Subject: extra robotic finger for lone technicians, one trial unit

Hello,

Our technicians service control cabinets alone, and often need a third hold for a torch, a flask or a small tool. We would like a robotic extra finger, worn at the little-finger edge of the left wrist, that wraps round a thing and holds it there while both hands work. We need one unit this year, for trial.

It should hold 0.2 kg close to the hand for a few minutes at a time, on round things from 30 to 70 mm across. It must curl towards the palm, towards the back of the hand and down towards the elbow, and close within 4 seconds. The hand that wears it must steer it.

The whole outfit may weigh 1 kg with its battery, and no more than 150 g of that may sit on the hand and forearm. Our tester's wrist is 55 by 43 mm, the hand 86 mm across the knuckles, the fingers 20 mm thick, and the chest 345 mm wide by 190 mm deep. It must run from our 11.1 V, 1300 mAh battery packs, which have XT30 plugs on 500 mm leads. Work is indoors and dry, at 10 to 35 °C.

The wearer must be able to take it off with the free hand, and to cut the motors without shutting down the controls. If the electronics hang, it must stop within a quarter of a second.

Our own prototype workshop will build it. Its printers run rigid plastics only, and there is no money for moulds. Please keep bought parts and materials under 600 euros.

Regards,
Field Equipment

**Design reasoning**

**What the finger has to wrap**

The largest object sets the length. One turn round 70 mm, with a finger whose half-thickness averages 8 mm, takes π × (70 + 16) = 270 mm. I allow 320 mm beyond the first flexure, so that there is some left to reach the object.

The smallest object sets the taper. A chain of equal bones, 25 mm across flats and 22 mm long, that bend 30° at each joint curls to a radius of 22 / (2 tan 15°) = 41 mm. Less 15 mm for the bone's corner and its grip tape, that leaves a 52 mm hole, so a 30 mm torch falls through. Equal bones of 4.8 mm would grip it, but 320 mm takes 67 of them, on a root too slender to carry the load.

So the finger tapers as a spiral that is laid straight: 30 bones, each 1.054 times the next, from 22 mm long at the root to 4.8 mm at the tip. Every bone shorter than about 12.5 mm can lie on a 30 mm barrel. These make up some 150 mm of finger, and one turn takes about 132 mm.

**Where the motors go**

Three servos of 57 g weigh 171 g, which alone breaks the 150 g limit on the arm. They ride on a chest band instead, and pull 0.5 mm braided lines through PTFE guide tubes to the wrist. A motor at each joint would have to weigh under 150 / 29 = 5 g, with nothing left for the finger itself.

Two opposite lines would curl the finger in one plane only. Three, 120° apart, bend it to any side, so three servos work all 29 flexures.

**Bones and spine**

The bones' conical ends meet after 30° and are the stops. Each bone is a hexagon, whose flats lie on the printer's bed and in a drill jig. The lines run through three of its corners, 10 mm from the axis at the root. The bones are printed in PLA and their line holes drilled.

The joints must bend every way and spring straight. Pin hinges bend one way each and need added springs. A flexible core does both jobs, but the shop can't print one. I cut it from polyurethane sheet in 29 links, with square necks that are as stiff sideways as up and down. Seven sheet thicknesses, from 5 to 1.2 mm, follow the taper, and the links are butt-welded into one spine.

The root neck is 5 mm square and 16 mm long. At 150 MPa its rate is 150 × 5⁴ / 12 / 16 = 490 N mm per radian. The finger's own weight, about 45 g centred 100 mm out, makes 44 N mm and a sag of 5°. A neck of 2.5 mm would be 16 times softer and fall to its stop. In the closed coil the necks strain by about 9% towards the palm line (flexure 17: 1.25 × 0.52 / 7.0).

Flat keys on the spine click into pockets in the bones, so no glue is needed, and they keep the line holes in register. From flexure 7 on, where the necks are thin, a low ball on each bone beds in the bone behind and takes the lines' thrust.

**Line pull against servo torque**

The line winds at 10.25 mm radius.

- Rated: 0.28 N m gives 27 N.
- Limited: 0.7 N m gives 68 N. The limit is stored in the servo.
- Full stall: 1.4 N m gives 137 N. The knots hold 200 N.

Lifting the full payload should take about 47 N at the spool with tube friction, or 0.48 N m. That is an estimate, and above the rated torque. Friction in tubes and gears helps to hold the load afterwards.

Closing from straight takes about 64 mm of line. Stretch and compression at the limit add about 22 mm, so each spool has 100 mm each way. A guard runs 0.25 mm from the spool's flanges, closer than the line is thick, so slack turns stay on the drum.

Servos with their own driver and encoder on one bus cost more than hobby servos, but save separate drivers and position sensors. Their watchdog stops them 100 ms after the last message.

**Holding on to a wrist**

The finger's root sits in a printed socket between two cheeks, and tilts 8° towards the hand and 20° away. Grip-tape washers are to hold the setting: 50 N of clamp on each side at a friction of 0.8 and a mean radius of 4.35 mm gives 0.35 N m. With the payload up to 2 × 5 × 34 = 340 N mm can act, too close on a guessed friction, so the nuts need a firmer clamp.

The band pulls on both sides of the mount, 34 mm ahead of the rear end of its saddle. At 2.5 N of tension that resists 2 × 2.5 × 34 = 170 N mm, against about 70 for the empty finger. The pressure is 2.5 / (28 × 22) = 4 kPa, or 30 mmHg. With the payload the tension rises to about 5 N and the pressure doubles. A short saddle would need a tighter band, so this one is 51 mm long, with a foam pad at its heel.

**Steering with the same hand**

A joystick would take the free hand. Flex sensors on the index, middle and ring fingers of a spandex glove set the speeds of the three spools. They slide in printed slots, so bending a finger doesn't stretch them. The computer, a Raspberry Pi 4, has no analogue inputs, so a small converter board sits on its header.

**Chest units and power**

Servo frames, boxes and spools are PETG prints. Each frame slides into a dovetail on a common strap and latches, so one drive comes out for restringing. The lids are laser-cut acrylic. Nothing needs a mould.

The battery rides in a trouser pocket. Three stalled servos draw 3.9 A and the 5 V supply up to 1.7 A, so the fuse is 7.5 A. One rocker switches everything and a second cuts the motors alone. Their plugs have different pole counts, and neither closes a circuit on the wrong header.

The tubes and the glove's lead have slack for an outstretched arm.

**Order of assembly**

1. Weld the spine, push on the root bone, and thread the others from the tip, largest first. Stick on the grip patches.
2. Join socket and mount, drop in the tube nuts, seat the root bone and screw it in.
3. Sew the glove, slide in the sensors, and tie on the mount.
4. Build the drives and boxes on the chest band.
5. Fit the tubes. With the spool guards off, thread the lines and knot them in the spools and at the tip. Then put the guards on, and store the torque limits and spool zeros.

**Check against the brief**

- One unit, no moulds, rigid prints only: met, with PLA and PETG prints and a spine cut from sheet.
- 30 to 70 mm objects: length and joint stops allow a full turn on both. The thin end curls first, so whether the finger lays itself round them is to be tested.
- 0.2 kg for some minutes: to be tested, as the lift exceeds the rated torque and there is no brake. The holding torque must be worked out first; above 0.28 N m it takes a stronger servo or a brake.
- Curl to three sides: met when empty, with 56, 58 and 78 mm of line out of 100.
- Close in 4 s: the spool's free speed under the torque limit is 170° a second, or 30 mm/s of line. The empty finger should need up to 18 N, which slows it to 30 × (1 − 18 / 68) = 22 mm/s, so the 64 mm from straight take 2.9 s. The longest way, 78 mm from a sag to the back of the hand, takes 3.5 s, which is a thin margin. Expected when empty; to be tested round a load. There 47 N leaves 9 mm/s, so I have yet to work out how much line winds at that pull.
- Steered by the wearing hand: to be tested, as ordinary gripping also bends the sensors. A way to lock the spools while both hands work is needed, and isn't in the model yet.
- 1 kg in all: estimated at 0.8 kg, perhaps 0.9 kg as built; to be weighed.
- 150 g on the arm: estimated at 130 g with half the weight of the tubes; to be weighed.
- Wearer's sizes: met. Glove, mount and band are cut to them: inside, 55 by 43 mm at the wrist, 86 mm at the knuckles, 20 mm in the fingers and 345 by 189 mm at the chest, where the band stretches by the missing 1 mm.
- 11.1 V pack with XT30: met, with a 15 A inlet for 5.6 A, some 220 mm above the pack on its 500 mm lead.
- Dry, 10 to 35 °C: nothing is sealed, which suits dry rooms. The computer's case is to be tested at 35 °C.
- Off with the free hand: a slipped knot and hook-and-loop tape serve this; to be tested.
- Separate motor cut-off: met. The second rocker leaves the 5 V supply on.
- Stop within 0.25 s: set to 0.1 s; to be tested.
- 600 euros: not costed; the parts list must be priced before ordering. Three servos for the whole finger, printed parts and plain sheet serve it.

Some weak spots stay open. The finger can't hold the payload at its outstretched tip: 2 N × 320 mm on a lever of 9.7 mm needs 66 N at the root, before friction and the finger's own weight, and the limit is 68 N. The brief asks for it only close to the hand. The wrist band reaches about 60 mmHg under full load, and needs more width or a longer saddle. The finger droops at rest, by 159° from root to tip as drawn. There is no tension sensor or home switch, so the finger must start empty and wind itself shut to find its zero; the buyer is to say whether that will do. Curling towards the back of the hand uses all the line travel at the load limit, so the spools' range must grow. If one spool winds alone to the end of its range, the finger can lie against the hand and touch a sensor wire, so the control program must stop it short. The lids are located by their screws alone.

design.py (build123d, millimetres) builds the pieces and their assembly, and ends with product, the parts list, where each made piece names the folder of its shop programs. Its other words: bodies: what moves as one, the first standing still; joins: how the copies of a body hold; joints: a tree, each at 0 in the pose drawn; holds_by: the pair that keeps a setting, or hand, or load; flexible: thin and springy; stops: copies that meet at the end of a range; couples: gears, screws, belts and cables; springs: their two ends; cables: drawn only; order: each copy with the way it comes from, and how far; show: about six seconds of the product at work; stands: false if it is held, hung or bolted down; mounted: what a wall, door or bench holds; yearly: how many are made in a year; spec: the ratings, loads, sizes and flows of such a product; drives: what moves each axis; tools: tool points with their payload. Part 1 of 2:

FILE: design.py
"""A wearable extra finger. A spiral tentacle at the wrist, coiled by three tendons from a chest band."""
import functools
import math

from build123d import *


# ---- Tentacle. Bone 1 is the root; flexure n lies between bones n and n + 1.
BONES = 30
SPIRAL_B, STEP = 0.1, 30
RATIO = math.exp(SPIRAL_B * math.radians(STEP))  # from a bone to its larger neighbour
SKEW = math.degrees(math.atan((RATIO - 1) / (RATIO + 1) / math.tan(math.radians(STEP / 2))))
REAR_CONE, FRONT_CONE = STEP / 2 + SKEW, STEP / 2 - SKEW  # the ends of two bones meet after one step
ROOT_PITCH, ROOT_FLATS = 22, 25
ROOT_TENDON_R, ROOT_TENDON_HOLE = 10, 1.5
TENDON_DRILLS = {8: ROOT_TENDON_HOLE, 24: 1, BONES: 0.7}  # up to bone
TENDONS = {"blue": 180, "green": 300, "red": 60}  # degrees about the spine, in three of the six corners
CORNER_R = 0.5
SHEETS = {2: 5, 6: 4, 12: 3, 17: 2.5, 21: 2, 25: 1.5, 29: 1.2}  # the spine's thickness and the side of its square necks, up to flexure
NECK_PLAY, BARB, NECK_FILLET = 0.25, 0.3, 0.2  # the spine's flat key in each bone stands out from a neck by the first two, each side
KEY_SHARE, END_KEYS = 0.25, (0.3, 0.85)  # in pitches: a key's length; where the first key begins and the last one ends
TIP_LAND = 0.6  # the straight of the last key's barb
FIRST_SEAT, SEAT_SHARE, SEAT_PLAY, SEAT_MOUTH = 7, 0.3, 0.1, 57  # thrust seats from this flexure on: radius in widths of the bone, play, degrees from the axis to the ball's lip
KNOT_D = 2.2  # a double stopper knot, set with glue
TAPE, TAPE_WIDTH, TAPE_LEG = 0.5, 8, 10.5
PATCHES = {"A": (2, 6), "B": (7, 10), "C": (11, 13), "D": (14, 16), "E": (17, 19), "F": (20, 22), "G": (23, 25), "H": (26, 28), "I": (29, 30)}  # first and last bone

SOCKET_Z, LEAN, WRIST_ROLL = 290, 35, 30
BENDS = [5, 8, 7, 6, 5, 5, 5, 5, 5, 5, 4, 4, 3, 3, 3, 3, 3, 3, 4, 4, 4, 5, 5, 6, 8, 9, 10, 11, 11]
COIL = [10, 12, 14, 16, 18, 20, 22, 24, 27] + [STEP] * 20  # each flexure's bend in the closed coil of two turns: the thin end shuts first

# ---- Socket and wrist mount
PIVOT_X, SOCKET_LENGTH, SOCKET_WALL, SOCKET_PLAY, SOCKET_CORNER_R = -15, 20, 3.5, 0.2, 4
SOCKET_FLATS = ROOT_FLATS + 2 * (SOCKET_PLAY + SOCKET_WALL)
TUBE_BOSS, TUBE_BOSS_FLATS, RECEPTACLE_D, RECEPTACLE_LENGTH = 4.5, 25, 6.5, 10
TUBE_D, TUBE_SEAT_D, SIGHT_SLOT = 4, 4.2, (7, 1.2)  # PTFE tube 4 x 2
TUBE_NUT, NUT_PLAY = (7, 3.2), 0.2  # ISO 4032 M4: flats, height
ROOT_SCREWS, ROOT_SCREW_SINK = (270, 330), 1.5  # the two faces that a driver reaches
BOLT_POCKET, BOLT_POCKET_FLATS, WASHER_D = 2.1, 5.7, 14
CHEEK, CHEEK_BELOW, CHEEK_CORNER, SADDLE_TOP, SADDLE_FRONT = 3, 9, 3.5, 33, 13
FORK_HALF = SOCKET_FLATS / 2 + TAPE
MOUNT_HALF = FORK_HALF + CHEEK
TILT_UP, TILT_DOWN = 8, 20
BAND_SLOT_TOP, BAND_SLOT = 23.8, 1.5
HEEL, PAD, PAD_LENGTH, PAD_ARC, PAD_END = 3, 2, 18, 100, 1  # the saddle's heel, which runs back to the cuff's edge, and the foam pad on it

# ---- Glove and wrist band. Heights count from the socket's axis.
CLOTH, BAND_CLOTH = 0.5, 1  # spandex for the glove, and a heavy one for the bands
WRIST_R, WRIST_WIDTH, WRIST_REACH = 22, 56, 48
HAND_Y = -WRIST_REACH * math.sin(math.radians(WRIST_ROLL))
WRIST_LOW = WRIST_REACH * math.cos(math.radians(WRIST_ROLL)) - WRIST_R
WRIST_HIGH = WRIST_LOW + WRIST_WIDTH
CUFF_X = -38
WRIST = (14, WRIST_LOW, WRIST_HIGH, WRIST_R)  # a section of the hand: x, lower edge, upper edge, half thickness
FINGER_R, KNUCKLE_X, STALL_LENGTH = 10.5, 100, 43
FINGERS = {"index": 88, "middle": 66, "ring": 44}
LITTLE_AT, LITTLE_DROOP, LITTLE_LENGTH = 22, 9, 27
KNUCKLES = (KNUCKLE_X, LITTLE_AT - FINGER_R, FINGERS["index"] + FINGER_R, FINGER_R)
WEB_ANGLE, WEB_LENGTH = 35, 14  # the tongues of cloth between the fingers
THUMB_TIP, THUMB_ANGLE, THUMB_LENGTH = (83, 106), 33, 73  # the middle of the stall's mouth; its slant; how far back it is cut into the hand
BAND_WIDTH, BAND_X, BAND_SEAM = 28, -4, 0.1
KNOT_ROLL, KNOT_R, KNOT_CORD, TAIL_LENGTH = 80, 3, 5, 61  # the knot lies so far up from the back of the wrist
BACK_TAIL = [32, (-33, 30), 28]
FLAP = [(-12, 14), (-12, 46), (-16, 46), (-20, 35), (-38, 22), (-35, 6)]  # the corner of cloth beside the front tail: x, height
THREAD, HEM, ZIGZAG, SEAM_ROLL = 0.4, 4, (0.5, 3.5), 135  # a hem's and a zigzag's distance from the edge; a stall's seam, from its thumb side round the palm side
SENSOR_LENGTH, SENSOR_WIDTH, SENSOR_THICK, SENSOR_FROM = 89, 6.4, 0.5, 80  # the 3 inch size
RAMP_LENGTH, RAMP_ANGLE, RAMP_R = 10, 8, 20  # a sensor begins on the slope of the knuckles
SLOT_LENGTH, SLOT_FLOOR, SLOT_X = 6, 1.2, (118, 137)
GLOVE_SOCKET, GLOVE_SOCKET_AT = (13, 6, 17), (36, 50)  # JST SM, 4 poles; its mouth on the back of the hand
GLOVE_PLUG = dict(shell=(10.5, 3.5, 8), grip=(12, 5.5, 7))

# ---- Chest band and what rides on it (X along the band, Y up, Z out from the chest)
CHEST_AT = (-490, 30, SOCKET_Z + 50)
CHEST_WIDTH, CHEST_DEPTH, CHEST_FRONT_R, CHEST_BACK_R, CHEST_BAND = 345, 190, 25, 80, 100
CLOSURE_WIDTH, CLOSURE_THICK, HOOK_LENGTH, CLOSURE_FLAP, CLOSURE_WRAP = 50, 1.5, 60, 62, 60  # hook-and-loop tape; the loops run so many degrees round the back
CASE_X, ADAPTER_X, BOX_X, STRAP_X = -113, -56, -9, 85
WALL, FLOOR, LID, POST_D, POST_IN, BOSS_D, SEW_D = 2.4, 2.4, 3, 9, 4.5, 7.5, 2
PILOT_D, CLEAR_D = 2.3, 3.4  # for thread-forming screws 2.9; clearance for these and M3
VENT, BRIDGE = 3, 8

# Dynamixel XL430-W250-T, from the middle of its horn
SERVO_WIDTH, SERVO_HEIGHT, SERVO_DEPTH, SERVO_TOP = 28.5, 46.5, 34, 11.25
SERVO_BOTTOM = SERVO_TOP - SERVO_HEIGHT
SERVO_HOLES = [(y, z) for y in (-4, -28) for z in (-11, -23)]  # M2.5 on 24 x 12, each side
SERVO_SOCKET_X, SERVO_SOCKET_Y, SERVO_BAY = 8, -16, (9.5, 13, 7)  # a bay in each side of its back holds a bus socket
HORN_D, HORN_FACE, HORN_BOSS_D, HORN_PCD = 20.5, 2, 8, 16
BUS_PLUG, BUS_PITCH, WIRE_D = (9.5, 3.8, 7), 2.5, 1.3  # JST EH, 3 poles
PLUG_GRIP = 0.04  # how far a plug spreads its socket's springs
SPOOL_CORE, SPOOL_D, SPOOL_BASE, SPOOL_GROOVE, SPOOL_HEIGHT = 20, 22, 2.6, 4, 8.6
LINE_D, ANCHOR_D, KNOT_WELL, SPARE_TURNS, LINE_TRAVEL = 0.5, 0.8, 4, 3, 100
KNOT_Y = -5.5  # the middle of the knot's well
LINE_X, ANCHOR_Z = (SPOOL_CORE + LINE_D) / 2, HORN_FACE + SPOOL_BASE + SPOOL_GROOVE - LINE_D
LINE_Z = ANCHOR_Z - 0.6 * SPARE_TURNS
FRAME_WALL, FRAME_PLAY, FRAME_TOP, FRAME_FRONT, CHEEK_FRONT, LEAD_SLOT = 3, 0.3, 26, 16, -5, 5.5
FRAME_HALF, FRAME_BACK = SERVO_WIDTH / 2 + FRAME_WALL, -SERVO_DEPTH - FRAME_WALL
GUARD_R, GUARD_WALL, GUARD_GAP, GUARD_SCREWS, GUARD_SPIGOT = 13.5, 2, 0.25, [(-13, 18), (0, 18)], (5.4, 1.4)
GUARD_SEAT_D, GUARD_SLOT = 5.6, 6.2  # the seats of the guard's spigots; the length of the outer one
COUPLING_THREAD, COUPLING_HEIGHT, COUPLING_NUT, COUPLING_WEB = (6, 5), 12, (10, 3), 1.8  # push-in coupling PC4-M6, in an ISO 4035 M6
DOVETAIL_NECK, DOVETAIL_DEPTH, DOVETAIL_LAND, DOVETAIL_FLANK, DOVETAIL_PLAY = 16, 5, 0.8, 60, 0.2
LEAD_IN, LEAD_IN_LENGTH, RAIL_OVERRUN = 1, 2.5, 7
MOTOR_PITCH, MOTOR_Y = 39, -4
STRAP_WIDTH, STRAP_HEIGHT, LATCH_ARM, LATCH_PAD, LATCH_WIDTH, LATCH_BARB = 120, 98, 24, 19, 14, 1.1
STRAP_FACE = FLOOR + DOVETAIL_PLAY + DOVETAIL_DEPTH

# Switch box and power board
BOX, ROCKER_Y, ROCKER_HOLE = (58, 90, 42), (-12, 12), (19.2, 13)
POWER_BOARD, POWER_TONGUE, POWER_HOLES, POWER_BOSS, BOARD = (50, 68), (18, 8.4), (43, 61), 10, 1.6
BATTERY_INLET, MAIN_HEADER, MOTOR_HEADER, LOGIC_OUTLET, ADAPTER_HEADER = (0, -31), (14, -3.5), (14, 9), (-14, -19), (-20, 18.5)
MAIN_POLES, MOTOR_POLES, SWITCH_PITCH = 2, 3, 3.96  # JST VH, wired at the outer poles, so that neither switch's plug closes the other's circuit
SERVO_HEADERS = [(x, 29) for x in (-12, 0, 12)]
XT30, XT30_PITCH, XT30_REACH = (10.2, 5.2, 11), 5, 13.1  # the XT30PW's body, its poles, and its mouth from its pads
XT30_PLUG = dict(shell=(8.4, 3.6, 6), grip=(*XT30[:2], 15))
NOTCH_DEPTH = 12
NOTCH_Z = BOX[2] - NOTCH_DEPTH / 2

# Raspberry Pi 4 B, its case and the sensor board
CASE, PI_BOARD, PI_HOLES, PI_HOLES_Y, PI_BOSS, SPACER = (76, 94, 33), (56, 85, 1.5), (49, 58), 10, 7, 11
PI_TOP = PI_BOSS + PI_BOARD[2]
PI_USB_X, PI_USB_Z, PI_POWER_Y, PI_PORTS_Y = -19, 4, 31.3, -45
SENSOR_BOARD, GLOVE_HEADER, TIE_Y, TIE_SPAN = (56, 65), (-12, -22), -40, 7

# U2D2 bus adapter and its mount
ADAPTER, ADAPTER_MOUNT = (18, 48, 14.6), (30, 68, 17.4)

BATTERY, BATTERY_AT = (35, 24, 72), (-510, 20)
USB_A = dict(shell=(12, 4.5, 9), grip=(15, 7.5, 16))
USB_MICRO = dict(shell=(6.9, 1.8, 5), grip=(10, 6.5, 15))
USB_C = dict(shell=(8.3, 2.5, 6.5), grip=(11.5, 6, 17))

UP, DOWN = (Align.CENTER, Align.CENTER, Align.MIN), (Align.CENTER, Align.CENTER, Align.MAX)


def sin(degrees):
    return math.sin(math.radians(degrees))


def cos(degrees):
    return math.cos(math.radians(degrees))


def tan(degrees):
    return math.tan(math.radians(degrees))


def corners(width, length):
    return [(x * width / 2, y * length / 2) for x in (-1, 1) for y in (-1, 1)]


def socket_for(width, thickness, depth):
    return width, thickness - PLUG_GRIP, depth


# ======== Tentacle ========

def size(n):
    return RATIO ** (1 - n)


def pitch(n):
    return ROOT_PITCH * size(n)


def corner_radius(n):
    return ROOT_FLATS * size(n) / 2 / cos(30)


def tendon_drill(n):
    return next(d for last, d in TENDON_DRILLS.items() if n <= last)


def sheet(n):
    return next(thickness for last, thickness in SHEETS.items() if n <= last)


def throat(n):
    """The width of the room round neck n, where it meets a key."""
    return sheet(n) + 2 * NECK_PLAY


def key_span(n):
    """Along bone n: where the spine's key begins, where it is welded, and where it ends. The first and the last key are long, as they take the spine's whole moment."""
    rear, weld, front = 0.5 - KEY_SHARE / 2, 0.5, 0.5 + KEY_SHARE / 2
    shares = (END_KEYS[0], END_KEYS[0], front) if n == 1 else (rear, END_KEYS[1], END_KEYS[1]) if n == BONES else (rear, weld, front)
    return [round(share * pitch(n), 1) for share in shares]


def neck(n):
    """The free length of flexure n, from key to key."""
    return pitch(n) - key_span(n)[2] + key_span(n + 1)[0]


def half_key(n, flexure):
    """In bone n, the outline of the half of its key that belongs to that flexure. The rear half is a square barb; the front half is its ramp."""
    rear, weld, front = key_span(n)
    barb = throat(max(n - 1, 1)) / 2 + BARB
    (x0, y0), (x1, y1) = ((rear, barb), (weld, barb)) if flexure < n else ((weld, barb), (front, barb if n == 1 else throat(n) / 2))
    return [(x0, -y0), (x1, -y1), (x1, y1), (x0, y0)]


def tip_key():
    """The outline of the last key. It is pointed, as it leads the spine through the bones"""
    rear, _, front = key_span(BONES)
    barb = throat(BONES - 1) / 2 + BARB
    side = [(rear, barb), (rear + TIP_LAND, barb), (front, sheet(BONES - 1) / 2)]
    return [(x, -y) for x, y in side] + side[::-1]


def seat_radius(n):
    return round(SEAT_SHARE * ROOT_FLATS * size(n + 0.5), 1) if FIRST_SEAT <= n < BONES else 0


def neck_room(n, x):
    """How far the neck of flexure n swings out, so far from its key, when it is bent by one step."""
    turn = STEP * x / neck(n)
    return max(sheet(n) / 2 * (1 / cos(turn) - 1) + x * tan(turn / 2), NECK_PLAY + BARB)


def make_bone(n):
    """X runs from the flexure behind the bone to the one ahead. It is threaded on the spine, whose flat key clicks into its pocket and
    clocks it to its neighbours. Its flats are parallel, to lie on the printer's bed and in the drill jig"""
    length, r, (key_from, _, key_to) = pitch(n), corner_radius(n), key_span(n)
    ball, cup = seat_radius(n - 1), seat_radius(n)
    lip = ball * cos(SEAT_MOUTH)
    with BuildPart() as bone:
        with BuildSketch(Plane.XY):
            rear = r * tan(REAR_CONE) if n > 1 else 0  # the root bone stands flat on the socket's floor
            Polygon((0, 0), (length, 0), (length - r * tan(FRONT_CONE), r), (rear, r), align=None)
            if ball:  # a thrust seat, wiped with PTFE grease: a low ball about the flexure, which beds in the bone behind once the neck has given 0.2
                Circle(ball)
            if cup:
                with Locations((length, 0)):
                    Circle(cup + SEAT_PLAY, mode=Mode.SUBTRACT)
            with Locations((-lip, 0)):
                Rectangle(lip + length, r, align=Align.MIN, mode=Mode.INTERSECT)
        revolve(axis=Axis.X)
        with BuildSketch(Plane.YZ.offset(-lip)) as section:
            RegularPolygon(r, 6)
            fillet(section.vertices(), CORNER_R)
        extrude(amount=lip + length, mode=Mode.INTERSECT)
        with BuildSketch(Plane.YZ):
            with PolarLocations(ROOT_TENDON_R * size(n), len(TENDONS), TENDONS["blue"]):
                Circle(tendon_drill(n) / 2)
        extrude(amount=length, mode=Mode.SUBTRACT)
        if n == 1:
            chamfer(bone.faces().sort_by(Axis.X)[0].outer_wire().edges(), 0.4)
            for angle in ROOT_SCREWS:
                with Locations(socket_face(angle, ROOT_FLATS / 2, ROOT_PITCH + PIVOT_X)):
                    Cylinder(PILOT_D / 2, 7.8, align=DOWN, mode=Mode.SUBTRACT)
        for flexure, x, reach in ((n - 1, -lip, lip + key_from), (n, length, key_to - length)):  # the end bones are blind, and their floors take the thrust
            if 0 < flexure < BONES:
                with BuildSketch():  # the key's pocket
                    Polygon(*half_key(n, flexure), align=None)
                extrude(amount=sheet(flexure) / 2, both=True, mode=Mode.SUBTRACT)
                room = neck_room(flexure, abs(reach))
                with BuildSketch(Plane.YZ.offset(x)):  # a funnel, which is the neck's room and the key's lead-in
                    RectangleRounded(sheet(flexure) + 2 * room, sheet(flexure) + 2 * room, room)
                extrude(amount=reach, taper=math.degrees(math.atan((room - NECK_PLAY) / abs(reach))), mode=Mode.SUBTRACT)
    return bone.part


def make_spine_link(n):
    """About the middle of its neck.  The shop prints no TPU, so the spine is cut from TPU sheet, 55 D, one link a flexure, and the links
    are butt-welded on a hot blade, against a fence, in the wide middle of each key. That gives one continuous spine without glue, whose necks bend by 13 % at most"""
    middle = key_span(n)[2] + neck(n) / 2
    with BuildPart() as link:
        with BuildSketch() as outline:
            Rectangle(neck(n), sheet(n))
            for in_bone, x in ((n, -middle), (n + 1, pitch(n) - middle)):
                with Locations((x, 0)):
                    Polygon(*(tip_key() if in_bone == BONES else half_key(in_bone, n)), align=None)
            fillet(outline.vertices().filter_by(lambda v: abs(v.Y) < sheet(n) / 2 + 0.01), NECK_FILLET)
        extrude(amount=sheet(n) / 2, both=True)
    return link.part


def make_strip(run, width, thickness):
    """A strip that starts along X and curls up. run: straight lengths, and bends as (angle, inside radius)."""
    with BuildPart() as strip:
        with BuildSketch(Plane.XZ):
            with BuildLine():
                Line((0, 0), (0, thickness))
                for side in (0, thickness):
                    at, heading = Vector(0, side), 0
                    for leg in run:
                        if isinstance(leg, tuple):
                            angle, radius = leg
                            at = JernArc(at, (cos(heading), sin(heading)), radius + (thickness - side if angle > 0 else side), angle) @ 1
                            heading += angle
                        else:
                            at = PolarLine(at, leg, heading) @ 1
                Line(at, at + Vector(sin(heading), -cos(heading)) * thickness)
            make_face()
        extrude(amount=width / 2, both=True)
    return strip.part


def patch_sizes(letter):
    """Run and width of the tape that fits the smallest bone of its group."""
    n = PATCHES[letter][1]
    leg = round(min(TAPE_LEG, 0.92 * corner_radius(n) - 0.3), 1)
    return [leg, (60, CORNER_R), leg], round(min(TAPE_WIDTH, 0.56 * pitch(n)), 1)


def make_grip_patch(letter):
    return make_strip(*patch_sizes(letter), TAPE)


# ======== Socket and wrist mount ========

def socket_face(angle, radius, x=0):
    """A plane on one of the six faces round the X axis, looking outward."""
    return Plane((x, radius * cos(angle), radius * sin(angle)), x_dir=(1, 0, 0), z_dir=(0, cos(angle), sin(angle)))


PIVOT_FACES = (180 + WRIST_ROLL, WRIST_ROLL)
RECEPTACLE_MOUTH = -SOCKET_LENGTH / 2 - TUBE_BOSS - RECEPTACLE_LENGTH


def make_socket():
    """About the pivot; the tentacle leaves along X."""
    rear, floor = -SOCKET_LENGTH / 2, -ROOT_PITCH - PIVOT_X
    with BuildPart() as socket:
        with BuildSketch(Plane.YZ.offset(rear)) as outside:
            RegularPolygon(SOCKET_FLATS / 2, 6, major_radius=False)
            fillet(outside.vertices(), SOCKET_CORNER_R)
        extrude(amount=SOCKET_LENGTH)
        with BuildSketch(Plane.YZ.offset(rear - TUBE_BOSS)) as boss:
            RegularPolygon(TUBE_BOSS_FLATS / 2, 6, major_radius=False)
            fillet(boss.vertices(), SOCKET_CORNER_R)
        extrude(amount=TUBE_BOSS)
        step = (SOCKET_FLATS - TUBE_BOSS_FLATS) / 2
        loft([Pos(TUBE_BOSS - step - 0.3, 0, 0) * boss.sketch.face(), outside.sketch.face()])
        with BuildSketch(Plane.YZ.offset(floor)):
            RegularPolygon(ROOT_FLATS / 2 + SOCKET_PLAY, 6, major_radius=False)
        extrude(amount=SOCKET_LENGTH, mode=Mode.SUBTRACT)
        chamfer(socket.faces().sort_by(Axis.X)[-1].inner_wires()[0].edges(), 0.6)
        with Locations(Plane.YZ.offset(RECEPTACLE_MOUTH)):  # a receptacle for each guide tube
            with PolarLocations(ROOT_TENDON_R, len(TENDONS), TENDONS["blue"]):
                Cylinder(RECEPTACLE_D / 2, RECEPTACLE_LENGTH, align=UP)
                Cone(TUBE_SEAT_D / 2 + 0.3, TUBE_SEAT_D / 2, 0.3, align=UP, mode=Mode.SUBTRACT)
                Cylinder(TUBE_SEAT_D / 2, -RECEPTACLE_MOUTH, align=UP, mode=Mode.SUBTRACT)
        with BuildSketch(Plane.YZ.offset(floor)):  # each tube screws itself into a nut, which the root bone shuts in, and butts on that bone
            with PolarLocations(ROOT_TENDON_R, len(TENDONS), TENDONS["blue"]):
                RegularPolygon((TUBE_NUT[0] + NUT_PLAY) / 2, 6, major_radius=False)
        extrude(amount=-TUBE_NUT[1], mode=Mode.SUBTRACT)
        with BuildSketch(Plane.XZ):  # the tubes show through a slot in each side of their receptacles
            with Locations([(RECEPTACLE_MOUTH + RECEPTACLE_LENGTH / 2, ROOT_TENDON_R * sin(angle)) for angle in TENDONS.values()]):
                SlotOverall(*SIGHT_SLOT)
        extrude(amount=SOCKET_FLATS / 2, both=True, mode=Mode.SUBTRACT)
        for angle in range(30, 360, 60):  # a hole in the middle of each face
            with Locations(socket_face(angle, SOCKET_FLATS / 2)):
                Cylinder(CLEAR_D / 2, SOCKET_WALL + 1, align=DOWN, mode=Mode.SUBTRACT)
                if angle in ROOT_SCREWS:
                    Cylinder(3.1, ROOT_SCREW_SINK, align=DOWN, mode=Mode.SUBTRACT)
        for angle in PIVOT_FACES:  # keeps the head of an ISO 4017 M3 from turning
            with BuildSketch(socket_face(angle, SOCKET_FLATS / 2 - SOCKET_WALL + BOLT_POCKET)):
                RegularPolygon(BOLT_POCKET_FLATS / 2, 6, major_radius=False)
            extrude(amount=-BOLT_POCKET - 1, mode=Mode.SUBTRACT)
    return socket.part


def make_friction_washer():
    """Grip tape on the socket, under each cheek, so that the tilt stays set"""
    with BuildPart() as washer:
        with BuildSketch():
            Circle(WASHER_D / 2)
            Circle(CLEAR_D / 2, mode=Mode.SUBTRACT)
        extrude(amount=TAPE)
    return washer.part


def make_wrist_mount():
    """About the pivot, which is Y; Z points at the wrist."""
    rear, mouth, front = -SOCKET_LENGTH / 2, SOCKET_LENGTH / 2, SADDLE_FRONT - PIVOT_X
    ridge = (SOCKET_FLATS / 2 - SOCKET_CORNER_R) / cos(30) + SOCKET_CORNER_R
    crest = ridge * sin((TILT_DOWN - TILT_UP) / 2) / cos((TILT_DOWN + TILT_UP) / 2)
    stops = [(x, (ridge - x * sin(tilt)) / cos(tilt)) for x, tilt in ((mouth, -TILT_UP), (crest, TILT_DOWN), (rear, TILT_DOWN))]
    roof, heel, under = stops[0][1], CUFF_X - PIVOT_X, WRIST_REACH - WRIST_R - PAD - HEEL
    stops[-1:] = [((ridge - under * cos(TILT_DOWN)) / sin(TILT_DOWN), under), (rear, under)]
    with BuildPart() as mount:
        with BuildSketch(Plane.XZ) as side:
            Polygon((rear, -CHEEK_BELOW), (mouth, -CHEEK_BELOW), (mouth, roof), (front, roof), (front, SADDLE_TOP), (rear, SADDLE_TOP), align=None)
            fillet(side.vertices().filter_by(lambda v: v.X > rear and v.Y > 0), 1.5)
            chamfer(side.vertices().group_by(Axis.Y)[0].sort_by(Axis.X)[-1], CHEEK_CORNER)
            chamfer(side.vertices().group_by(Axis.X)[0], 0.5)
        extrude(amount=MOUNT_HALF, both=True)
        with BuildSketch(Plane.XZ):  # the fork; its roof is the two stops for the socket's ridge
            Polygon((rear, -CHEEK_BELOW), (front, -CHEEK_BELOW), (front, roof), *stops, align=None)
        extrude(amount=FORK_HALF, both=True, mode=Mode.SUBTRACT)
        with BuildSketch(Plane.YZ):  # its lead-in
            with Locations((0, -CHEEK_BELOW)):
                Trapezoid(2 * FORK_HALF + 1.2, 1, 45, align=(Align.CENTER, Align.MIN))
        extrude(amount=mouth, both=True, mode=Mode.SUBTRACT)
        with BuildSketch(Plane.YZ.offset(heel)):  # the heel, on which the finger's moment bears
            with Locations((0, WRIST_REACH)):
                Circle(WRIST_R + PAD + HEEL)
            Rectangle(2 * MOUNT_HALF, SADDLE_TOP, align=(Align.CENTER, Align.MIN), mode=Mode.INTERSECT)
        extrude(amount=rear + 1 - heel)
        with Locations(Plane((heel, 0, WRIST_REACH), z_dir=(1, 0, 0))):
            Cylinder(WRIST_R, front - heel, align=UP, mode=Mode.SUBTRACT)
            Cylinder(WRIST_R + PAD, PAD_LENGTH, align=UP, mode=Mode.SUBTRACT)  # the pad's bed
        with Locations((BAND_X - PIVOT_X, 0, BAND_SLOT_TOP)):
            Box(BAND_WIDTH + 1, 2 * MOUNT_HALF, BAND_SLOT, align=DOWN, mode=Mode.SUBTRACT)
        Cylinder(CLEAR_D / 2, 2 * MOUNT_HALF, rotation=(90, 0, 0), mode=Mode.SUBTRACT)
    return mount.part


def make_saddle_pad():
    """Self-adhesive neoprene foam"""
    return make_strip([PAD_END, (PAD_ARC, WRIST_R), PAD_END], PAD_LENGTH, PAD)


# ======== Glove and bands ========

# The glove is flat spandex, drawn as it lies on an open hand. Its panels meet edge to edge in flatlock seams
THUMB_SEAT = Pos(*THUMB_TIP) * Rot(0, 0, THUMB_ANGLE) * Rot(-90, 0, 0)
WEB_PLANE = Plane((KNUCKLE_X, 0, FINGER_R), x_dir=(cos(WEB_ANGLE), 0, -sin(WEB_ANGLE)), z_dir=(sin(WEB_ANGLE), 0, cos(WEB_ANGLE)))
BACK_SLOPE = math.degrees(math.atan((WRIST_R - FINGER_R) / (KNUCKLE_X - WRIST[0])))


@functools.cache
def hand():
    """From the wrist to the knuckles: two flats between two cones, so that it unrolls. X along the hand, Y toward the thumb, Z out of the palm."""
    with BuildPart() as body:
        for x, low, high, half in (WRIST, KNUCKLES):
            with BuildSketch(Plane.YZ.offset(x)):
                with Locations(((low + high) / 2, 0)):
                    SlotOverall(high - low, 2 * half)
        loft(ruled=True)
    return body.part


@functools.cache
def make_glove_palm():
    outside = hand()
    with BuildPart() as last:
        add(outside)
        with Locations(THUMB_SEAT):
            Cylinder(FINGER_R, THUMB_LENGTH, rotation=(0, 90, 0), align=DOWN, mode=Mode.SUBTRACT)
        split(bisect_by=Plane.XY)
    skin = Shell([face for face in last.faces() if face.normal_at().Z > 0.1])
    cloth = Solid.thicken(skin, -CLOTH)
    with BuildPart() as panel:
        add(cloth)
        with BuildSketch(WEB_PLANE):  # a tongue between each two fingers
            with Locations((0, LITTLE_AT)):
                Rectangle(WEB_LENGTH, FINGERS["index"] - LITTLE_AT, align=Align.MIN)
            with Locations([((FINGER_R - CLOTH * cos(WEB_ANGLE)) / sin(WEB_ANGLE), y) for y in (*FINGERS.values(), LITTLE_AT)]):
                Ellipse(FINGER_R / sin(WEB_ANGLE), FINGER_R, mode=Mode.SUBTRACT)
        extrude(amount=-CLOTH)
    return panel.part


def make_glove_back():
    palm = make_glove_palm()
    with BuildPart() as panel:
        add(palm)
        mirror(about=Plane.XY, mode=Mode.REPLACE)
    return panel.part


def make_stall(length, slant=0):
    """A finger's tube along X. Its rear end leans by the slant."""
    with BuildPart() as stall:
        with BuildSketch(Plane.YZ.offset(length)):
            Circle(FINGER_R)
            Circle(FINGER_R - CLOTH, mode=Mode.SUBTRACT)
        extrude(amount=-length - FINGER_R)
        split(bisect_by=Plane((0, 0, 0), z_dir=(cos(slant), 0, sin(slant))))
    return stall.part


def make_finger_stall():
    return make_stall(STALL_LENGTH)


def make_little_stall():
    return make_stall(LITTLE_LENGTH, LITTLE_DROOP)


def make_thumb_stall():
    """Along X, with its mouth at the origin; its rear end follows the hole in the panels."""
    body = THUMB_SEAT.inverse() * hand()
    with BuildPart() as thumb:
        Cylinder(FINGER_R, THUMB_LENGTH, rotation=(0, 90, 0), align=DOWN)
        add(body, mode=Mode.SUBTRACT)
    with BuildPart() as stall:
        thicken(thumb.faces().filter_by(GeomType.CYLINDER), amount=-CLOTH)
    return stall.part


def drawn_round(rolls, thickness, first, last):
    """A band drawn tight round circles (centre, radius), taken anticlockwise. first, last: heading and length of its two
    straight ends. Gives its run, and the place of its start."""
    spans = [(Vector(b) - Vector(a), ra - rb) for (a, ra), (b, rb) in zip(rolls, rolls[1:])]
    straights = [first, *[(math.degrees(math.atan2(d.Y, d.X) + math.asin(drop / d.length)), math.sqrt(d.length ** 2 - drop ** 2)) for d, drop in spans], last]
    run = [first[1]]
    for (before, _), (after, length), (_, radius) in zip(straights, straights[1:], rolls):
        run += [((after - before) % 360, radius), length]
    way, (centre, radius) = Vector(cos(first[0]), sin(first[0])), rolls[0]
    return run, Plane(Vector(centre) + Vector(way.Y, -way.X) * (radius + thickness) - way * first[1], x_dir=way, z_dir=(-way.Y, way.X, 0)).location


def slot_mouth(side):
    """Where the band turns out of the mount's slot, seen along the arm."""
    across, up = side * MOUNT_HALF, BAND_SLOT_TOP + BAND_CLOTH
    return (across * cos(WRIST_ROLL) - up * sin(WRIST_ROLL), across * sin(WRIST_ROLL) + up * cos(WRIST_ROLL)), BAND_CLOTH


UPPER_ROUND, LOWER_ROUND = (HAND_Y, WRIST_HIGH - WRIST_R), (HAND_Y, WRIST_LOW + WRIST_R)
FOLD_STACK = 4 * BAND_CLOTH  # the band's fold: two plies, and the room between them
FOLD_FLAT, FOLD_SHIFT = BAND_WIDTH / 2 + 1.5, math.pi * 1.38 * BAND_CLOTH


def knot_roll(along, above, radius):
    """A round under the knot, so far along the band from the fold; its top lies so far above the wrist."""
    out = WRIST_R + above - radius
    return (UPPER_ROUND[0] + out * cos(KNOT_ROLL) - along * sin(KNOT_ROLL), UPPER_ROUND[1] + out * sin(KNOT_ROLL) + along * cos(KNOT_ROLL)), radius


KNOT_SHOULDER = knot_roll(-FOLD_FLAT - 2, FOLD_STACK + BAND_SEAM, KNOT_R)
CUFF_END = (90, (WRIST_WIDTH - 2 * WRIST_R - BAND_SEAM) / 2)
CUFF_RUN, CUFF_START = drawn_round([(UPPER_ROUND, WRIST_R - CLOTH), (LOWER_ROUND, WRIST_R - CLOTH)], CLOTH, CUFF_END, CUFF_END)
CUFF_LENGTH = WRIST[0] - CUFF_X
WRIST_RUN, WRIST_START = drawn_round(
    [knot_roll(FOLD_FLAT, 0, KNOT_R), (UPPER_ROUND, WRIST_R), (LOWER_ROUND, WRIST_R), slot_mouth(-1), slot_mouth(1), KNOT_SHOULDER,
     knot_roll(FOLD_FLAT - 2, FOLD_STACK + BAND_SEAM, KNOT_R + FOLD_STACK), (UPPER_ROUND, WRIST_R + BAND_CLOTH + CLOTH)], BAND_CLOTH, (90 + KNOT_ROLL, FOLD_FLAT), (270, TAIL_LENGTH))
BACK_TAIL_START = Plane((-FOLD_SHIFT * cos(45), FOLD_SHIFT * sin(45), -2 * BAND_CLOTH), x_dir=(0, 1, 0), z_dir=(0, 0, -1)).location
BACK_LEFT, BACK_RIGHT = [(side * (CHEST_WIDTH / 2 - CHEST_BACK_R), CHEST_DEPTH - CHEST_BACK_R) for side in (1, -1)]
FRONT_LEFT, FRONT_RIGHT = [(side * (CHEST_WIDTH / 2 - CHEST_FRONT_R), CHEST_FRONT_R + BAND_CLOTH) for side in (1, -1)]
CHEST_RUN, CHEST_START = drawn_round(
    [(BACK_LEFT, CHEST_BACK_R + BAND_CLOTH + 2 * CLOSURE_THICK), (BACK_RIGHT, CHEST_BACK_R), (FRONT_RIGHT, CHEST_FRONT_R), (FRONT_LEFT, CHEST_FRONT_R), (BACK_LEFT, CHEST_BACK_R)],
    BAND_CLOTH, (90, CLOSURE_FLAP), (90 + CLOSURE_WRAP, 2))
LOOP_RUN, LOOP_START = drawn_round([(BACK_LEFT, CHEST_BACK_R + BAND_CLOTH)], CLOSURE_THICK, (90, BACK_LEFT[1] - FRONT_LEFT[1]), (90 + CLOSURE_WRAP, 1))


def make_glove_cuff():
    return make_strip(CUFF_RUN, CUFF_LENGTH, CLOTH)


def make_wrist_band():
    """One open strip. It is threaded through the mount, drawn snug to 2.5 N (30 mmHg) and tied in a slipped reef knot, which a pull on the front tail undoes.
    On the saddle's padded heel, 34 behind it, that holds 170 N mm against the finger's own 70; only while the full payload is carried does it rise, to about 5 N.
    From the knot, one end hangs over the palm side, and the other is folded back along the forearm."""
    lead = BAND_WIDTH / 2 + 1
    wrap, tail = (make_strip([run[0] + lead, *run[1:]], BAND_WIDTH, BAND_CLOTH) for run in (WRIST_RUN, BACK_TAIL))
    crease = Plane((0, 0, -BAND_CLOTH), x_dir=(1, -1, 0), z_dir=(1, 1, 0))
    with BuildPart() as band:
        for strip, start in ((wrap, Location()), (tail, BACK_TAIL_START)):
            with BuildPart():
                add(start * Pos(-lead, 0, 0) * strip)
                with BuildSketch(start * Plane.XY):  # cut back to the crease
                    Polygon((-lead, lead), (-lead, -lead), (lead, -lead), align=None)
                extrude(amount=BAND_CLOTH, mode=Mode.SUBTRACT)
        for turn in range(0, 181, 20):
            with BuildSketch(crease.location * Pos(-FOLD_SHIFT * turn / 180, 0, 0) * Rot(turn, 0, 0) * Plane.XY):
                with Locations((0, -1.5 * BAND_CLOTH)):
                    Rectangle(BAND_WIDTH / cos(45), BAND_CLOTH)
        loft()
    return band.part


def make_band_flap():
    """A corner of cloth that stands out under the front tail, cut as a flat piece"""
    with BuildPart() as flap:
        with BuildSketch():
            Polygon(*FLAP, align=None)
        extrude(amount=CLOTH)
    return flap.part


def make_chest_band():
    """An open strip that shuts under the left arm, where the free hand pulls it to about 15 N, or rips it open.
    That holds 35 N by friction against the 7 N that ride on it, and 1.5 N m against tipping."""
    return make_strip(CHEST_RUN, CHEST_BAND, BAND_CLOTH)


def make_loop_tape():
    return make_strip(LOOP_RUN, CLOSURE_WIDTH, CLOSURE_THICK)


def make_hook_tape():
    return make_strip([HOOK_LENGTH], CLOSURE_WIDTH, CLOSURE_THICK)


def make_sensor_slot():
    """About the finger's axis, which is Z; it sits on the +Y side."""
    with BuildPart() as slot:
        with BuildSketch() as section:
            with Locations((0, FINGER_R)):
                Rectangle(15, 2.2, align=(Align.CENTER, Align.MAX))
                Rectangle(SENSOR_WIDTH + 2.6, SLOT_FLOOR + 2, align=(Align.CENTER, Align.MIN))
            fillet(section.vertices().group_by(Axis.Y)[-1], 0.8)
            Circle(FINGER_R, mode=Mode.SUBTRACT)
            with Locations((0, FINGER_R + SLOT_FLOOR)):
                Rectangle(SENSOR_WIDTH + 0.4, SENSOR_THICK + 0.4, align=(Align.CENTER, Align.MIN), mode=Mode.SUBTRACT)
        extrude(amount=SLOT_LENGTH / 2, both=True)
        with BuildSketch(Plane.XZ):  # sewing holes
            with GridLocations(11.4, 0, 2, 1):
                Circle(0.6)
        extrude(amount=-2 * FINGER_R, mode=Mode.SUBTRACT)
    return slot.part


def make_flex_sensor():
    return make_strip([RAMP_LENGTH, (-RAMP_ANGLE, RAMP_R), SENSOR_LENGTH - RAMP_LENGTH - math.radians(RAMP_ANGLE) * RAMP_R], SENSOR_WIDTH, SENSOR_THICK)


# ======== Cable drives ========

def make_servo_case():
    with BuildPart() as case:
        with Locations((0, SERVO_TOP - SERVO_HEIGHT / 2, 0)):
            Box(SERVO_WIDTH, SERVO_HEIGHT, SERVO_DEPTH, align=DOWN)
        chamfer(case.edges().filter_by(Axis.Z), 2)
        Cylinder(HORN_D / 2 + 0.2, HORN_FACE + 0.2, align=DOWN, mode=Mode.SUBTRACT)
        Cylinder(3.05, 10, align=DOWN, mode=Mode.SUBTRACT)
        with Locations([(x, y - 12, 0) for x, y in corners(22, 40)]):  # the heads of its own case screws
            Cylinder(1.6, 1, align=DOWN, mode=Mode.SUBTRACT)
        with Locations(servo_screw_seats(SERVO_WIDTH / 2)):
            Cylinder(1.25, 4, align=DOWN, mode=Mode.SUBTRACT)
        with Locations([(side * (SERVO_WIDTH - SERVO_BAY[0]) / 2, SERVO_SOCKET_Y, -SERVO_DEPTH) for side in (-1, 1)]):
            Box(*SERVO_BAY, align=UP, mode=Mode.SUBTRACT)
        with Locations(servo_sockets()):
            Box(*socket_for(*BUS_PLUG[:2], 5), align=DOWN, mode=Mode.SUBTRACT)
    return case.part


def servo_screw_seats(half):
    return [Plane((side * half, y, z), z_dir=(side, 0, 0)).location for side in (-1, 1) for y, z in SERVO_HOLES]


def servo_sockets():
    return [Plane((side * SERVO_SOCKET_X, SERVO_SOCKET_Y, SERVO_BAY[2] - SERVO_DEPTH), x_dir=(0, 1, 0), z_dir=(0, 0, -1)).location for side in (-1, 1)]


HORN_HOLES = [(HORN_PCD / 2 * cos(a), HORN_PCD / 2 * sin(a)) for a in range(45, 360, 90)]


def make_servo_horn():
    with BuildPart() as horn:
        Cylinder(HORN_D / 2, 2 * HORN_FACE)
        Cylinder(HORN_BOSS_D / 2, HORN_FACE + 1.9, align=UP)
        Cylinder(3, 9.8, align=DOWN)
        with Locations(HORN_HOLES):
            Cylinder(1, 2 * HORN_FACE, mode=Mode.SUBTRACT)
    return horn.part


def make_spool():
    """The horn's screws pass through the drum. One layer takes 500 of line; one turn takes 64, and stall pulls 137 N at most."""
    core, rim, pilot = SPOOL_CORE / 2, SPOOL_D / 2, HORN_BOSS_D / 2 + 0.15
    with BuildPart() as spool:
        with BuildSketch(Plane.XZ):  # the outer flange rises at 45 degrees; the recess is the pilot on the horn's boss
            Polygon((0, 2.2), (pilot, 2.2), (pilot, 0.4), (pilot + 0.4, 0), (rim, 0), (rim, SPOOL_BASE), (core, SPOOL_BASE),
                    (core, SPOOL_BASE + SPOOL_GROOVE), (rim, SPOOL_BASE + SPOOL_GROOVE + rim - core), (rim, SPOOL_HEIGHT), (0, SPOOL_HEIGHT), align=None)
        revolve(axis=Axis.Z)
        with Locations(HORN_HOLES):
            Cylinder(1.1, SPOOL_HEIGHT, align=UP, mode=Mode.SUBTRACT)
        with Locations((0, KNOT_Y, ANCHOR_Z - HORN_FACE)):  # the tendon goes in through a fine hole, and its knot lies in a well in the drum
            Cylinder(ANCHOR_D / 2, rim, rotation=(90, 0, 0), align=UP, mode=Mode.SUBTRACT)
            with Locations((0, 0, -KNOT_WELL / 2)):
                Cylinder(KNOT_WELL / 2, SPOOL_HEIGHT, align=UP, mode=Mode.SUBTRACT)
    return spool.part


def make_spool_guard():
    """In the servo's coordinates. It shuts the spool in, and runs closer to its flanges than the line is thick, so that slack turns stay on the drum."""
    skirt = 0.4
    with BuildPart() as guard:
        with BuildSketch(Plane.XY.offset(skirt)) as outline:
            Circle(GUARD_R)
            Rectangle(2 * GUARD_R, GUARD_R, align=(Align.CENTER, Align.MIN))
        extrude(amount=FRAME_FRONT + GUARD_WALL - skirt)
        with BuildSketch(Plane.XY.offset(FRAME_FRONT)):
            with Locations((0, GUARD_R - GUARD_WALL)):
                RectangleRounded(2 * FRAME_HALF, FRAME_TOP - GUARD_R + GUARD_WALL, GUARD_WALL, align=(Align.CENTER, Align.MIN))
        extrude(amount=GUARD_WALL)
        with Locations([(x, y, FRAME_FRONT) for x, y in GUARD_SCREWS]):  # the inner spigot centres it, and the outer one clocks it
            Cylinder(GUARD_SPIGOT[0] / 2, GUARD_SPIGOT[1], align=DOWN)
            Cylinder(CLEAR_D / 2, 2 * GUARD_WALL, mode=Mode.SUBTRACT)
        bore, heads = SPOOL_D / 2 + GUARD_GAP, FRAME_FRONT - 1.6
        with BuildSketch(Plane.XZ):
            Polygon((0, skirt), (bore + 0.4, skirt), (bore, skirt + 0.4), (bore, heads), (0, heads), align=None)
        revolve(axis=Axis.Z, mode=Mode.SUBTRACT)
        with Locations((LINE_X, 0, 0)):  # it goes on over the line
            Box(1.2, GUARD_R, ANCHOR_Z + LINE_D, align=(Align.CENTER, Align.MIN, Align.MIN), mode=Mode.SUBTRACT)
            Box(1.5, GUARD_R / 2, ANCHOR_Z + LINE_D, align=(Align.MAX, Align.MIN, Align.MIN), mode=Mode.SUBTRACT)  # blunts the slot's inner lip
    return guard.part


def dovetail(play, spread=0, short=0):
    """Corners of the dovetail's section, from the middle of its neck, with its foot toward -Y. spread, short: for its lead-ins."""
    neck, depth = DOVETAIL_NECK / 2 + play / sin(DOVETAIL_FLANK) + spread, DOVETAIL_DEPTH + play - short
    foot = neck + (DOVETAIL_DEPTH - 2 * DOVETAIL_LAND) / tan(DOVETAIL_FLANK)
    side = [(foot, -depth), (foot, DOVETAIL_LAND - DOVETAIL_DEPTH), (neck, -DOVETAIL_LAND), (neck, 0)]
    return side + [(-x, y) for x, y in side[::-1]]


def make_motor_frame():
    """In the servo's coordinates. It is printed on its roof."""
    roof, brow, nose = FRAME_TOP - FRAME_WALL, GUARD_R + FRAME_PLAY, SERVO_BOTTOM + LEAD_IN_LENGTH
    with BuildPart() as frame:
        with BuildSketch(Plane.YZ):
            Polygon((SERVO_BOTTOM, FRAME_BACK + LEAD_IN), (nose, FRAME_BACK), (FRAME_TOP, FRAME_BACK), (FRAME_TOP, FRAME_FRONT), (brow, FRAME_FRONT), (brow, 0),
                    (SERVO_TOP, 0), (SERVO_TOP + CHEEK_FRONT, CHEEK_FRONT), (SERVO_BOTTOM, CHEEK_FRONT), align=None)
        extrude(amount=FRAME_HALF, both=True)
        with BuildSketch(Plane.YZ):  # the servo's bed; the line pulls it against the frame's head
            Polygon((SERVO_BOTTOM, -SERVO_DEPTH), (roof, -SERVO_DEPTH), (roof, CHEEK_FRONT), (SERVO_TOP, CHEEK_FRONT), (SERVO_TOP, 0), (SERVO_BOTTOM, 0), align=None)
        extrude(amount=(SERVO_WIDTH + FRAME_PLAY) / 2, both=True, mode=Mode.SUBTRACT)
        with Locations((0, SERVO_SOCKET_Y + SERVO_BAY[1] / 2, -SERVO_DEPTH)):  # an open slot in each cheek: the servo slides in with its lead plugged
            Box(2 * FRAME_HALF, SERVO_HEIGHT, LEAD_SLOT, align=(Align.CENTER, Align.MAX, Align.MIN), mode=Mode.SUBTRACT)
        lips = [e for e in frame.edges().filter_by(Axis.Z).group_by(Axis.Y)[0] if abs(e.center().X) < FRAME_HALF - 1]
        chamfer(lips, 0.6)
        with BuildSketch(Plane.XZ.offset(-FRAME_TOP)):
            with Locations((0, FRAME_BACK)):
                Polygon(*dovetail(0), align=None)
        extrude(amount=FRAME_TOP - nose)
        for y, taper in ((nose, 0), (SERVO_BOTTOM, LEAD_IN)):  # the dovetail's nose
            with BuildSketch(Plane.XZ.offset(-y)):
                with Locations((0, FRAME_BACK)):
                    Polygon(*[(x, z or LEAD_IN) for x, z in dovetail(0, -taper, 0.6 * taper)], align=None)
        loft(ruled=True)
        with Locations(Plane((LINE_X, FRAME_TOP, LINE_Z), z_dir=(0, 1, 0))):  # the tube's coupling, on the spool's tangent
            Cylinder(COUPLING_THREAD[0] / 2 + 0.25, COUPLING_WEB, align=DOWN, mode=Mode.SUBTRACT)
            Cylinder(1, FRAME_TOP - brow, align=DOWN, mode=Mode.SUBTRACT)
        half, high = (COUPLING_NUT[0] + NUT_PLAY) / 2, COUPLING_NUT[1] + NUT_PLAY
        with BuildSketch(Plane.XY.offset(FRAME_FRONT)):  # its nut slides in from the front, under a gable that prints without support
            with Locations((LINE_X, FRAME_TOP - COUPLING_WEB)):
                Polygon((-half, 0), (-half, -high), (0, -high - half), (half, -high), (half, 0), align=None)
        extrude(amount=LINE_Z - half / cos(30) - FRAME_FRONT, mode=Mode.SUBTRACT)
        seat_depth = GUARD_SPIGOT[1] + FRAME_PLAY
        with Locations([(x, y, FRAME_FRONT) for x, y in GUARD_SCREWS]):
            CounterBoreHole(PILOT_D / 2, GUARD_SEAT_D / 2, seat_depth, 9)
        with BuildSketch(Plane.XY.offset(FRAME_FRONT)):  # the outer seat is a slot in line with the inner one, and takes up the scatter of the spigots' distance
            with Locations(GUARD_SCREWS[0]):
                SlotOverall(GUARD_SLOT, GUARD_SEAT_D)
        extrude(amount=-seat_depth, mode=Mode.SUBTRACT)
        with Locations(servo_screw_seats(FRAME_HALF)):
            Cylinder(1.45, FRAME_WALL, align=DOWN, mode=Mode.SUBTRACT)
    return frame.part


MOTOR_X = [-MOTOR_PITCH, 0, MOTOR_PITCH]

def make_motor_strap():
    bottom, catch = MOTOR_Y + SERVO_BOTTOM, MOTOR_Y + FRAME_TOP + 0.2
    mouth = MOTOR_Y + FRAME_TOP + RAIL_OVERRUN  # a frame is in the rails before it meets the barb
    with BuildPart() as strap:
        with BuildSketch():
            RectangleRounded(STRAP_WIDTH, STRAP_HEIGHT, 5)
        extrude(amount=FLOOR)
        with BuildSketch():
            with Locations((0, bottom - 4)):
                RectangleRounded(STRAP_WIDTH - 6, mouth - bottom + 4, 2, align=(Align.CENTER, Align.MIN))
        extrude(amount=STRAP_FACE)
        with BuildSketch(Plane.YZ):
            Polygon((mouth, STRAP_FACE), (mouth - LEAD_IN_LENGTH, STRAP_FACE), (mouth, STRAP_FACE - LEAD_IN), align=None)
        extrude(amount=STRAP_WIDTH / 2, both=True, mode=Mode.SUBTRACT)
        with BuildSketch(Plane.XZ.offset(-mouth)):
            with Locations([(x, STRAP_FACE) for x in MOTOR_X]):
                Polygon(*dovetail(DOVETAIL_PLAY), align=None)
        extrude(amount=mouth - bottom, mode=Mode.SUBTRACT)
        for x in MOTOR_X:  # the rails' mouths flare
            for y, spread in ((mouth - LEAD_IN_LENGTH, 0), (mouth, LEAD_IN)):
                with BuildSketch(Plane.XZ.offset(-y)):
                    with Locations((x, STRAP_FACE)):
                        Polygon(*dovetail(DOVETAIL_PLAY, spread), align=None)
            loft(ruled=True, mode=Mode.SUBTRACT)
        with BuildSketch():  # a tongue under each frame clicks up behind it; 4 N on the pad beyond the rails free it
            with Locations([(x, catch - LATCH_ARM) for x in MOTOR_X]):
                Rectangle(LATCH_WIDTH + 2, LATCH_ARM + LATCH_PAD + 1, align=(Align.CENTER, Align.MIN))
                Rectangle(LATCH_WIDTH, LATCH_ARM + LATCH_PAD, align=(Align.CENTER, Align.MIN), mode=Mode.SUBTRACT)
        extrude(amount=FLOOR, mode=Mode.SUBTRACT)
        barb = FLOOR + DOVETAIL_PLAY + LATCH_BARB
        with BuildSketch(*[Plane.YZ.offset(x) for x in MOTOR_X]):
            Polygon((catch, FLOOR), (catch + 4, FLOOR), (catch + 0.8, barb), (catch, barb), align=None)
        extrude(amount=LATCH_WIDTH / 2, both=True)
        with BuildSketch():  # sewing holes
            with GridLocations(12, STRAP_HEIGHT - 7, 10, 2):
                Circle(SEW_D / 2)
        extrude(amount=FLOOR, mode=Mode.SUBTRACT)
    return strap.part


# ======== Boxes and boards ========

def posts(width, length):
    return corners(width - 2 * POST_IN, length - 2 * POST_IN)


def make_tray(width, length, height, bosses, boss_top, boss_hole):
    """An open box with a screw post in each corner, bosses for a board, and sewing holes in its floor."""
    with BuildPart() as tray:
        with BuildSketch():
            RectangleRounded(width, length, POST_IN)
        extrude(amount=height)
        chamfer(tray.edges().group_by(Axis.Z)[0], 0.4)
        with BuildSketch(Plane.XY.offset(FLOOR)):
            Rectangle(width - 2 * WALL, length - 2 * WALL)
            with Locations(corners(width, length)):
                RectangleRounded(2 * POST_D, 2 * POST_D, POST_D / 2, mode=Mode.SUBTRACT)
        extrude(amount=height, mode=Mode.SUBTRACT)
        with Locations([(x, y, height) for x, y in posts(width, length)]):
            Cylinder(PILOT_D / 2, 9, align=DOWN, mode=Mode.SUBTRACT)
        with Locations([(x, y, boss_top) for x, y in bosses]):
            Cylinder(BOSS_D / 2, boss_top - FLOOR, align=DOWN)
            Cylinder(boss_hole / 2, boss_top - 1.2, align=DOWN, mode=Mode.SUBTRACT)
        with GridLocations(8, length - 14, 4, 2):
            Cylinder(SEW_D / 2, FLOOR, align=UP, mode=Mode.SUBTRACT)
    return tray.part


def windows(wall, places, width, low, high):
    """Openings in a wall. A wide one has its upper corners cut off, so that the printer bridges it."""
    with BuildSketch(wall) as openings:
        with Locations([(along, low) for along in places]):
            Rectangle(width, high - low, align=(Align.CENTER, Align.MIN))
        if width > BRIDGE:
            chamfer(openings.vertices().group_by(Axis.Y)[-1], (width - BRIDGE) / 2)
    return openings.sketch


def lid_outline(width, length):
    with BuildSketch() as outline:
        RectangleRounded(width, length, POST_IN)
        with Locations(posts(width, length)):
            Circle(CLEAR_D / 2, mode=Mode.SUBTRACT)
    return outline.sketch


def make_switch_box():
    width, length, height = BOX
    tray = make_tray(*BOX, corners(*POWER_HOLES), POWER_BOSS, PILOT_D)
    with BuildPart() as box:
        add(tray)
        extrude(windows(Plane.XZ.offset(length / 2), BATTERY_INLET[:1], 13, POWER_BOSS, POWER_BOSS + 10), amount=-WALL, mode=Mode.SUBTRACT)  # the battery's inlet stands in it
        with Locations([(x, length / 2, height) for x, _ in SERVO_HEADERS]):  # the servos' leads
            Box(5, 4 * WALL, NOTCH_DEPTH, align=DOWN, mode=Mode.SUBTRACT)
        with Locations([(-width / 2, y, height) for _, y in (ADAPTER_HEADER, LOGIC_OUTLET)]):
            Box(4 * WALL, 5, NOTCH_DEPTH, align=DOWN, mode=Mode.SUBTRACT)
        extrude(windows(Plane.YZ.offset(width / 2), range(-20, 21, 8), VENT, 14, 34), amount=-WALL, mode=Mode.SUBTRACT)
    return box.part


def make_switch_panel():
    outline = lid_outline(*BOX[:2])
    with BuildPart() as panel:
        with BuildSketch():
            add(outline)
            with Locations([(0, y) for y in ROCKER_Y]):  # cut-outs for KCD1 rockers
                Rectangle(*ROCKER_HOLE, mode=Mode.SUBTRACT)
        extrude(amount=LID)
    return panel.part


def make_power_board():
    with BuildPart() as board:
        with BuildSketch() as outline:
            Rectangle(*POWER_BOARD)
            with Locations((0, -POWER_BOARD[1] / 2)):  # a tongue carries the battery's inlet out to the wall
                Rectangle(*POWER_TONGUE, align=(Align.CENTER, Align.MAX))
            fillet(outline.vertices().group_by(Axis.Y)[1].sort_by(Axis.X)[1:3], 1)
            with Locations(corners(*POWER_HOLES)):
                Circle(1.6, mode=Mode.SUBTRACT)
            with Locations(BATTERY_INLET):  # for its two pins
                with GridLocations(XT30_PITCH, 0, 2, 1):
                    Circle(0.95, mode=Mode.SUBTRACT)
        extrude(amount=BOARD)
    return board.part


PI_SEATS = [(x, y + PI_HOLES_Y) for x, y in corners(*PI_HOLES)]


def make_computer_case():
    width, length, height = CASE
    tray = make_tray(*CASE, PI_SEATS, PI_BOSS, 3.5)
    with BuildPart() as case:
        add(tray)
        with Locations((0, -length / 2, PI_BOSS - 0.5)):  # USB and Ethernet
            Box(PI_BOARD[0] + 1, 4 * WALL, height, align=UP, mode=Mode.SUBTRACT)
        extrude(windows(Plane.YZ.offset(-width / 2), [PI_POWER_Y], 13, PI_TOP - 2.5, PI_TOP + 7.5), amount=WALL, mode=Mode.SUBTRACT)  # USB-C
        extrude(windows(Plane.XZ.offset(-length / 2), [0], 13, FLOOR + 1, PI_BOSS + 3), amount=WALL, mode=Mode.SUBTRACT)  # memory card
        for side in (-1, 1):
            extrude(windows(Plane.YZ.offset(side * width / 2), range(-28, 21, 8), VENT, 10, 26), amount=-side * WALL, mode=Mode.SUBTRACT)
    return case.part


def make_computer_lid():
    outline = lid_outline(*CASE[:2])
    with BuildPart() as lid:
        with BuildSketch():
            add(outline)
            with Locations((GLOVE_HEADER[0], GLOVE_HEADER[1] + PI_HOLES_Y)):  # passes the glove's plug
                RectangleRounded(9, 15, 2, mode=Mode.SUBTRACT)
            with Locations((GLOVE_HEADER[0], TIE_Y)):  # for the tie that relieves its lead
                with GridLocations(TIE_SPAN, 0, 2, 1):
                    Circle(1.5, mode=Mode.SUBTRACT)
            with Locations((0, 22)):
                with GridLocations(0, 7, 1, 4):
                    SlotOverall(40, 3, mode=Mode.SUBTRACT)
        extrude(amount=LID)
    return lid.part


def make_sensor_board():
    """A Raspberry Pi HAT: 65 x 56, holes on 58 x 49."""
    with BuildPart() as board:
        with BuildSketch():
            RectangleRounded(*SENSOR_BOARD, 3)
            with Locations(corners(*PI_HOLES)):
                Circle(1.35, mode=Mode.SUBTRACT)
        extrude(amount=BOARD)
    return board.part


PI_USB = Plane((PI_USB_X, PI_PORTS_Y, PI_BOARD[2] + PI_USB_Z), x_dir=(1, 0, 0), z_dir=(0, -1, 0)).location
PI_POWER = Plane((-PI_BOARD[0] / 2 - 1, PI_POWER_Y, PI_BOARD[2] + 1.7), x_dir=(0, 1, 0), z_dir=(-1, 0, 0)).location


def make_computer():
    width, length, top = PI_BOARD
    with BuildPart() as pi:
        with BuildSketch():
            RectangleRounded(width, length, 3)
            with Locations(PI_SEATS):
                Circle(1.35, mode=Mode.SUBTRACT)
        extrude(amount=top)
        for x, across, along, high in ((PI_USB_X, 14.5, 17.5, 16), (-1, 14.5, 17.5, 16), (17.75, 16, 21, 13.5)):  # USB, USB, Ethernet
            with Locations((x, PI_PORTS_Y, top)):
                Box(across, along, high, align=(Align.CENTER, Align.MIN, Align.MIN))
        for y, along, high in ((PI_POWER_Y, 9.5, 3.4), (16.5, 7, 3), (3, 7, 3), (-11.5, 7, 6)):  # USB-C, HDMI, HDMI, audio
            with Locations((-width / 2 - 1, y, top)):
                Box(8, along, high, align=(Align.MIN, Align.CENTER, Align.MIN))
        for x, y, across, along, high in ((4.5, 13, 15, 15, 2.4), (4.5, -3, 15, 10, 1), (14, 30, 13, 11, 1.6), (PI_HOLES[0] / 2, PI_HOLES_Y, 5, 51, 2.4)):  # chips; the header's base
            with Locations((x, y, top)):
                Box(across, along, high, align=UP)
        with Locations(PI_USB):
            with Locations([(x, y) for x in (0, 18) for y in (0, 8)]):
                Box(*socket_for(*USB_A["shell"]), align=DOWN, mode=Mode.SUBTRACT)
            with Locations((17.75 - PI_USB_X, 2.5)):
                Box(12, 8.5, 14, align=DOWN, mode=Mode.SUBTRACT)
        with Locations(PI_POWER):
            Box(*socket_for(*USB_C["shell"]), align=DOWN, mode=Mode.SUBTRACT)
    return pi.part


ADAPTER_USB = Plane((0, -ADAPTER[1] / 2, ADAPTER[2] / 2), x_dir=(1, 0, 0), z_dir=(0, -1, 0)).location
ADAPTER_BUS = Plane((0, ADAPTER[1] / 2, ADAPTER[2] / 2), x_dir=(1, 0, 0), z_dir=(0, 1, 0)).location


def make_bus_adapter():
    with BuildPart() as adapter:
        Box(*ADAPTER, align=UP)
        fillet(adapter.edges().filter_by(Axis.Z), 2)
        with Locations(ADAPTER_USB):
            Box(*socket_for(*USB_MICRO["shell"]), align=DOWN, mode=Mode.SUBTRACT)
        with Locations(ADAPTER_BUS):
            Box(*socket_for(*BUS_PLUG[:2], 5), align=DOWN, mode=Mode.SUBTRACT)
    return adapter.part


def make_adapter_mount():
    width, length, height = ADAPTER_MOUNT
    with BuildPart() as mount:
        with BuildSketch():
            RectangleRounded(width, length, POST_IN)
        extrude(amount=height)
        chamfer(mount.edges().group_by(Axis.Z)[0], 0.4)
        with BuildSketch(Plane.XY.offset(FLOOR)):  # the adapter's bed, and a way for the plug at each end
            Rectangle(ADAPTER[0] + 0.5, ADAPTER[1] + 0.5)
            Rectangle(12, length)
        extrude(amount=height, mode=Mode.SUBTRACT)
        chamfer([e for e in mount.edges().filter_by(Axis.Y).group_by(Axis.Z)[-1] if abs(e.length - ADAPTER[1] - 0.5) < 0.01], 0.5)
        with Locations([(x, y, height) for x, y in posts(width, length)]):
            Cylinder(PILOT_D / 2, 9, align=DOWN, mode=Mode.SUBTRACT)
        with GridLocations(6, length - 10, 2, 2):
            Cylinder(SEW_D / 2, FLOOR, align=UP, mode=Mode.SUBTRACT)
    return mount.part


def make_adapter_lid():
    outline = lid_outline(*ADAPTER_MOUNT[:2])
    with BuildPart() as lid:
        extrude(outline, amount=LID)
    return lid.part


# ======== Bought parts ========

def make_battery():
    with BuildPart() as pack:
        Box(*BATTERY, align=UP)
        fillet(pack.edges(), 3)
    return pack.part
